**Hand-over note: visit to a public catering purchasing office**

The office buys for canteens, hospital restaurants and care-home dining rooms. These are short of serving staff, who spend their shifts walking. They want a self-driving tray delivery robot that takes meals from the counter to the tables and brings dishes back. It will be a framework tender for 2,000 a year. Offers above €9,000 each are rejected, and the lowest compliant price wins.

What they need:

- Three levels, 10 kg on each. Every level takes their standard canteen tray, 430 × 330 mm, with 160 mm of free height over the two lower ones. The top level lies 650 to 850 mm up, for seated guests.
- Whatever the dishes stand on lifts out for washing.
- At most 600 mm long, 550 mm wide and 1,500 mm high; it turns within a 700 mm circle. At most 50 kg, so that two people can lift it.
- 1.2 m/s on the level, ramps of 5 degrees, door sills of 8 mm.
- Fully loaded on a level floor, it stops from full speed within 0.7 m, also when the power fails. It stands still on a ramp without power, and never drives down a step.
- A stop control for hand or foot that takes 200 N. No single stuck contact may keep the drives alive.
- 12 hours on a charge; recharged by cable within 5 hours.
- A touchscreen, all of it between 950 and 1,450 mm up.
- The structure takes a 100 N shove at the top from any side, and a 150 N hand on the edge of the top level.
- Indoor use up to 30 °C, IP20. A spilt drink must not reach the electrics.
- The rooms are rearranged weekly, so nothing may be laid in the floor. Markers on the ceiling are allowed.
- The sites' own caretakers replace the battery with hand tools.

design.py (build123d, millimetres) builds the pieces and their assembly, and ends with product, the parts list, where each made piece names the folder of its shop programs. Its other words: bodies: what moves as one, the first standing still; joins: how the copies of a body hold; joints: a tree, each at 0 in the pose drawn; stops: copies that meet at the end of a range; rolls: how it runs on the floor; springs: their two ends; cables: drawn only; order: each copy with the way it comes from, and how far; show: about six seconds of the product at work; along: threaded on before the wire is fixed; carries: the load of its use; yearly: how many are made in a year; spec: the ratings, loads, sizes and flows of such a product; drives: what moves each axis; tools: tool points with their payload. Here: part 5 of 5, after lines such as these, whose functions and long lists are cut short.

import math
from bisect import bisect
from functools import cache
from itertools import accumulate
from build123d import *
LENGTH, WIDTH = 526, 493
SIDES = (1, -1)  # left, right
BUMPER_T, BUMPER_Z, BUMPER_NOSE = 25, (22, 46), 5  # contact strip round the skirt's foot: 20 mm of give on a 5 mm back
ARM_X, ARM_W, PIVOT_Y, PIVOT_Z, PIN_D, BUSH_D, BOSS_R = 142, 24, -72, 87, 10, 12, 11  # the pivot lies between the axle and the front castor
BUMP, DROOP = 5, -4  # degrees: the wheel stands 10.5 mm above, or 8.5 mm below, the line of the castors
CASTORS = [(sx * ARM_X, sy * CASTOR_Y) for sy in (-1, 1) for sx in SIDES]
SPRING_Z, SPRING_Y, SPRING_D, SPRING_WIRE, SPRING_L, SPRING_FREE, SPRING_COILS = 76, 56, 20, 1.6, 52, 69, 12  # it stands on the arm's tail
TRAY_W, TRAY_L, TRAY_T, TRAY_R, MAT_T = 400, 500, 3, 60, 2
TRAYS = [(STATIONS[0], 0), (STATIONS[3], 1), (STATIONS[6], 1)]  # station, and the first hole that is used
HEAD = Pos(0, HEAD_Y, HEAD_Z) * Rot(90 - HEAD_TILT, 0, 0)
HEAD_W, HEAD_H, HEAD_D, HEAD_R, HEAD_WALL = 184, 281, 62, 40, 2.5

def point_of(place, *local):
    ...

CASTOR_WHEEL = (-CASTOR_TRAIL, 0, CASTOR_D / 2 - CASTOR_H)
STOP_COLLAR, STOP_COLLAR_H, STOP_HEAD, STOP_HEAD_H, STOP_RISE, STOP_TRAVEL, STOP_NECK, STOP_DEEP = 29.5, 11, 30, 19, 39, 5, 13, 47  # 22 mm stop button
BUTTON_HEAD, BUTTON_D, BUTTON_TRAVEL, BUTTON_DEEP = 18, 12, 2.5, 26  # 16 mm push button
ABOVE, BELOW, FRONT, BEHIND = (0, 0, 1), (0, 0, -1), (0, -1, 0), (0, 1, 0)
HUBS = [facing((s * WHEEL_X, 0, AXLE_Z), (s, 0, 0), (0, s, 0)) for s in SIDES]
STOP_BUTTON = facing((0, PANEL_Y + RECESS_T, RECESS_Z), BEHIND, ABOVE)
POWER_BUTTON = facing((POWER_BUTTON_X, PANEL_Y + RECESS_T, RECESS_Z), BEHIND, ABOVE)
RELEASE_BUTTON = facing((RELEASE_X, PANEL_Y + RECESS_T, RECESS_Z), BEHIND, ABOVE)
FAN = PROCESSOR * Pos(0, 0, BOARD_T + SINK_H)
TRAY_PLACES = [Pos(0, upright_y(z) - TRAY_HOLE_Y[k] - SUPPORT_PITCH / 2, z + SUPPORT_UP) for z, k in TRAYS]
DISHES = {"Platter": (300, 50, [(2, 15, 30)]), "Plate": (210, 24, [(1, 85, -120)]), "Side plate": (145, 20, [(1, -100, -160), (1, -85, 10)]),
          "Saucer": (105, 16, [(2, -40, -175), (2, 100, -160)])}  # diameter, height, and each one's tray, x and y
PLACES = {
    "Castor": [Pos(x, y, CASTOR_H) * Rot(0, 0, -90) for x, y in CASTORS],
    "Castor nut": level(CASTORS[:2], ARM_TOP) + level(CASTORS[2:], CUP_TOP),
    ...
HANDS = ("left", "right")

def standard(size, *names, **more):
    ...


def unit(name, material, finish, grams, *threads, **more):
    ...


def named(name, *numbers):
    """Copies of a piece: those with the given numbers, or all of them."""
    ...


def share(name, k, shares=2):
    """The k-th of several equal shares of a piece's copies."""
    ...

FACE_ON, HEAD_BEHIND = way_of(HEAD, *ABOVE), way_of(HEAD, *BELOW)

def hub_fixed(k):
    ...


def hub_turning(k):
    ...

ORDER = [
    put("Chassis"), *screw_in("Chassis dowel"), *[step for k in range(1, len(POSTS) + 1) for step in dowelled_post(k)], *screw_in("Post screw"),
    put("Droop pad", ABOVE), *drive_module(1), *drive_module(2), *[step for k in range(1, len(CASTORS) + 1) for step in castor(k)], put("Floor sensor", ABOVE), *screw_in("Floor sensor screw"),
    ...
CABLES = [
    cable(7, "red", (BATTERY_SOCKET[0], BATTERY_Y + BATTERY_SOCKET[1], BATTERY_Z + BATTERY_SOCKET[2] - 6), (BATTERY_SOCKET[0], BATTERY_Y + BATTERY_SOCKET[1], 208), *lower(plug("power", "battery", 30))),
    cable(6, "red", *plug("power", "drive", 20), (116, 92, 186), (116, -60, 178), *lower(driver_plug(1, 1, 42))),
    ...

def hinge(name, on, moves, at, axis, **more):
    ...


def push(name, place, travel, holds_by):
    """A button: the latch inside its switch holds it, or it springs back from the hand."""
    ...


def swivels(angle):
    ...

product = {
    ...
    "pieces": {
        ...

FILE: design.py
        # The machine screws are bought with a locking patch; the preload bolt has its lock nut.
        **standard("FOOT 10x3", "Droop pad"), **standard("MAGNET 8x4", "Magnet"), **standard("DIN6799 8", "Pin clip"), **standard("ISO4017 M8x25", "Preload bolt"), **standard("ISO4032 M8", "Lock nut"), **standard("ISO7040 M10", "Castor nut"),
        **standard("ISO4762 M10x10", "Spring peg"), **standard("ISO4762 M6x16", "Post screw"), **standard("ISO4762 M6x25", "Foot screw"), **standard("ISO4762 M5x16", "Clamp screw"),
        **standard("ISO4762 M5x12", "Fork screw"), **standard("ISO4762 M5x10", "Housing screw"), **standard("ISO4762 M4x8", "Support screw"), **standard("ISO10642 M4x10", "Front screw", "Tray screw"),
        **standard("ISO10642 M4x8", "Arch screw"), **standard("ISO10642 M3x8", "Lid screw", "Socket screw"), **standard("INSERT M3x4", "Lid insert"),
        **standard("ISO2338 4x10", "Chassis dowel", "Post dowel", "Depth dowel"), **standard("ISO2338 4x16", "Foot dowel"),
        **standard("ISO7380 M5x25", "Upright screw"), **standard("ISO7380 M5x8", "Beam screw"),
        **standard("ISO7380 M4x6", "Lidar bracket screw"), **standard("ISO7380 M4x16", "Cover screw"), **standard("ISO7380 M3x16", "Fan screw"),
        **standard("ISO7380 M4x8", "Panel screw", "Strap screw", "Driver screw", "Clip screw", "Depth bracket screw", "Range bracket screw", "Neck screw", "Head screw", "Head back screw"),
        **standard("ISO7380 M4x10", "Deck screw"), **standard("ISO7380 M4x12", "Skirt screw"), **standard("ISO7380 M3x25", "Cradle screw"), **standard("ISO7380 M3x8", "Chin camera screw", "Camera arm screw", "Ceiling camera screw"),
        **standard("ISO7380 M3x6", "Lidar screw", "Board screw", "Floor sensor screw", "Range finder screw", "Depth camera screw", "Processor screw", "Speaker screw", "Microphone screw"),
        **standard("TAPPING 2.9x13", "Frame screw", "Light screw"),
        **{name: unit(f"melamine {name.lower()} {d}", "melamine", "white plastic", round(d * d / 200), prop=True) for name, (d, _, _) in DISHES.items()},
    },
    "bodies": {
        "frame": named("Chassis"),
        **{f"{hand} arm": [f"Swing arm-{k}", f"Spring peg-{k}", f"Axle clamp-{k}", f"Castor head-{k}", f"Castor nut-{k}", *share("Pivot bush", k), *share("Clamp screw", k), *hub_fixed(k)] for k, hand in enumerate(HANDS, 1)},
        **{f"{hand} wheel": hub_turning(k) for k, hand in enumerate(HANDS, 1)},
        **{f"castor {k} {part}": [f"Castor {part}-{k}"] for k in range(1, len(CASTORS) + 1) for part in ("fork", "wheel")},
        "stop button": named("Stop button head"), "power button": named("Power button"), "release button": named("Release button"), "fan": named("Fan rotor"),
    },
    "joins": [
        *[[bush, f"Swing arm-{k}", "press"] for k in (1, 2) for bush in share("Pivot bush", k)],
        *[[dowel, "Chassis-1", "press"] for dowel in named("Chassis dowel")], *[[dowel, "Upper plate-1", "press"] for dowel in named("Depth dowel")],
        *[[dowel, post, "press"] for name in ("Post dowel", "Foot dowel") for dowel, post in zip(named(name), named("Post"))],
        *[[rib, "Arch beam-1", "weld"] for rib in named("Corner rib")],
        *[[insert, "Deck-1", "press"] for insert in named("Lid insert")], ["Lid gasket-1", "Deck-1", "glue"],
        *[[pad, "Chassis-1", "glue"] for pad in named("Droop pad")],
        *[[grommet, "Upper plate-1", "snap"] for grommet in named("Grommet")],
        ["Charge insert-1", "Charge socket-1", "crimp"],  # the socket is bought whole, with its insert locked in its shell
        *[[copy, "Head housing-1", "glue"] for name in ("Screen tape", "Face camera", "Antenna", "Speaker grille", "Chin window") for copy in named(name)],
        ["Cover glass-1", "Screen tape-1", "glue"], ["Depth window-1", "Front cover-1", "glue"], ["Ceiling glass-1", "Head back-1", "glue"],
        *[[magnet, "Arch plate-1", "glue"] for magnet in named("Magnet")], *[[magnet, screw, "magnet"] for magnet, screw in zip(named("Magnet"), named("Arch screw"))],
        ["Strap pad-1", "Battery strap-1", "glue"], ["Microphone gasket-1", "Microphone board-1", "glue"],
        ["Head back-1", "Head housing-1", "snap"], ["Arch top-1", "Arch front-1", "snap"], ["Arch top-1", "Arch rear-1", "snap"],
        ["Left side cover-1", "Left upright-1", "snap"], ["Right side cover-1", "Right upright-1", "snap"], ["Charge flap-1", "Skirt-1", "snap"], ["Contact strip-1", "Skirt-1", "glue"],
        *[[f"Tray mat-{k}", f"Tray-{k}", "rests"] for k in range(1, len(TRAYS) + 1)],
        *[[copy, f"Tray mat-{k + 1}", "rests"] for name, (_, _, spots) in DISHES.items() for copy, (k, _, _) in zip(named(name), spots)],
    ],
    "joints": [
        # A level floor holds each arm at 0, by its drive wheel and its castor; it rocks over a step and at the ends of a ramp.
        *[hinge(f"{hand} suspension", "frame", f"{hand} arm", (s * ARM_X, PIVOT_Y, PIVOT_Z), (1, 0, 0), range=[DROOP, BUMP], holds_by="load") for hand, s in zip(HANDS, SIDES)],
        *[hinge(f"{hand} drive", f"{hand} arm", f"{hand} wheel", hub.position, (1, 0, 0)) for hand, hub in zip(HANDS, HUBS)],
        *[hinge(f"castor {k} swivel", on, f"castor {k} fork", place.position, ABOVE) for k, (place, on) in enumerate(zip(PLACES["Castor"], ("left arm", "right arm", "frame", "frame")), 1)],
        *[hinge(f"castor {k} roll", f"castor {k} fork", f"castor {k} wheel", point_of(place, *CASTOR_WHEEL), (1, 0, 0)) for k, place in enumerate(PLACES["Castor"], 1)],
        push("stop button", STOP_BUTTON, STOP_TRAVEL, named("Stop button head") + named("Stop button body")),  # it also twists, to be released
        push("power button", POWER_BUTTON, BUTTON_TRAVEL, named("Power button") + named("Power switch")),
        push("release button", RELEASE_BUTTON, BUTTON_TRAVEL, "hand"),
        hinge("fan", "frame", "fan", FAN.position, HEAD_BEHIND),
    ],
    "stops": [{"joint": f"{hand} suspension", "at": angle, "between": [f"Swing arm-{k}", f"{stop}-{k}"]} for k, hand in enumerate(HANDS, 1) for angle, stop in ((BUMP, "Bump stop"), (DROOP, "Droop pad"))],
    "springs": [{"copy": f"Spring-{k}", "from": [f"{hand} arm", [s * ARM_X, SPRING_Y, SPRING_Z]], "to": ["frame", [s * ARM_X, SPRING_Y, SPRING_Z + SPRING_L]]} for k, (hand, s) in enumerate(zip(HANDS, SIDES), 1)],
    "drives": [{"joint": f"{hand} drive", "by": [f"Hub stator-{k}", f"Hub rotor-{k}"], "rated": 5, "peak": 12, "speed": 985, "brake": True} for k, hand in enumerate(HANDS, 1)],
    "rolls": {"along": list(FRONT), "wheels": [*[[f"{hand} drive", f"Tyre-{k}"] for k, hand in enumerate(HANDS, 1)], *[[f"castor {k} roll", f"Castor wheel-{k}"] for k in range(1, len(CASTORS) + 1)]]},
    "tools": [{"on": f"Tray-{k}", "at": list(point_of(place, 0, 0, TRAY_T)), "payload_kg": 10} for k, place in enumerate(TRAY_PLACES, 1)],
    "carries": [{"on": [f"Tray-{k}"], "newtons": 98} for k in range(1, len(TRAYS) + 1)],
    "cables": CABLES,
    "order": ORDER,
    "show": [
        {"move": {"power button": BUTTON_TRAVEL}, "seconds": 0.3}, {"light": True, "seconds": 0.3},
        {"move": {"roll": 800}, "seconds": 2.4},
        {"move": swivels(180), "seconds": 0.8},
        {"move": {"roll": 0}, "seconds": 1.8}, {"move": {"stop button": STOP_TRAVEL}, "seconds": 0.3},
    ],
    "spec": {"size": [LENGTH + 2 * BUMPER_T, WIDTH + 2 * BUMPER_T, 1320], "grams": 40000, "volts": 25.2, "run_hours": 12, "ip": 20, "loads": [
        {"on": "Head housing-1", "newtons": 100, "way": list(BEHIND), "at": list(point_of(HEAD, 0, HEAD_H / 2 - 10, 0))},  # a shove that rolls or tilts the robot
        {"on": "Tray-3", "newtons": 150, "way": list(BELOW), "at": list(point_of(TRAY_PLACES[2], 0, 40 - TRAY_L / 2, TRAY_T))},  # a hand that leans on a tray
        {"joint": "stop button", "newtons": 200}]},
}
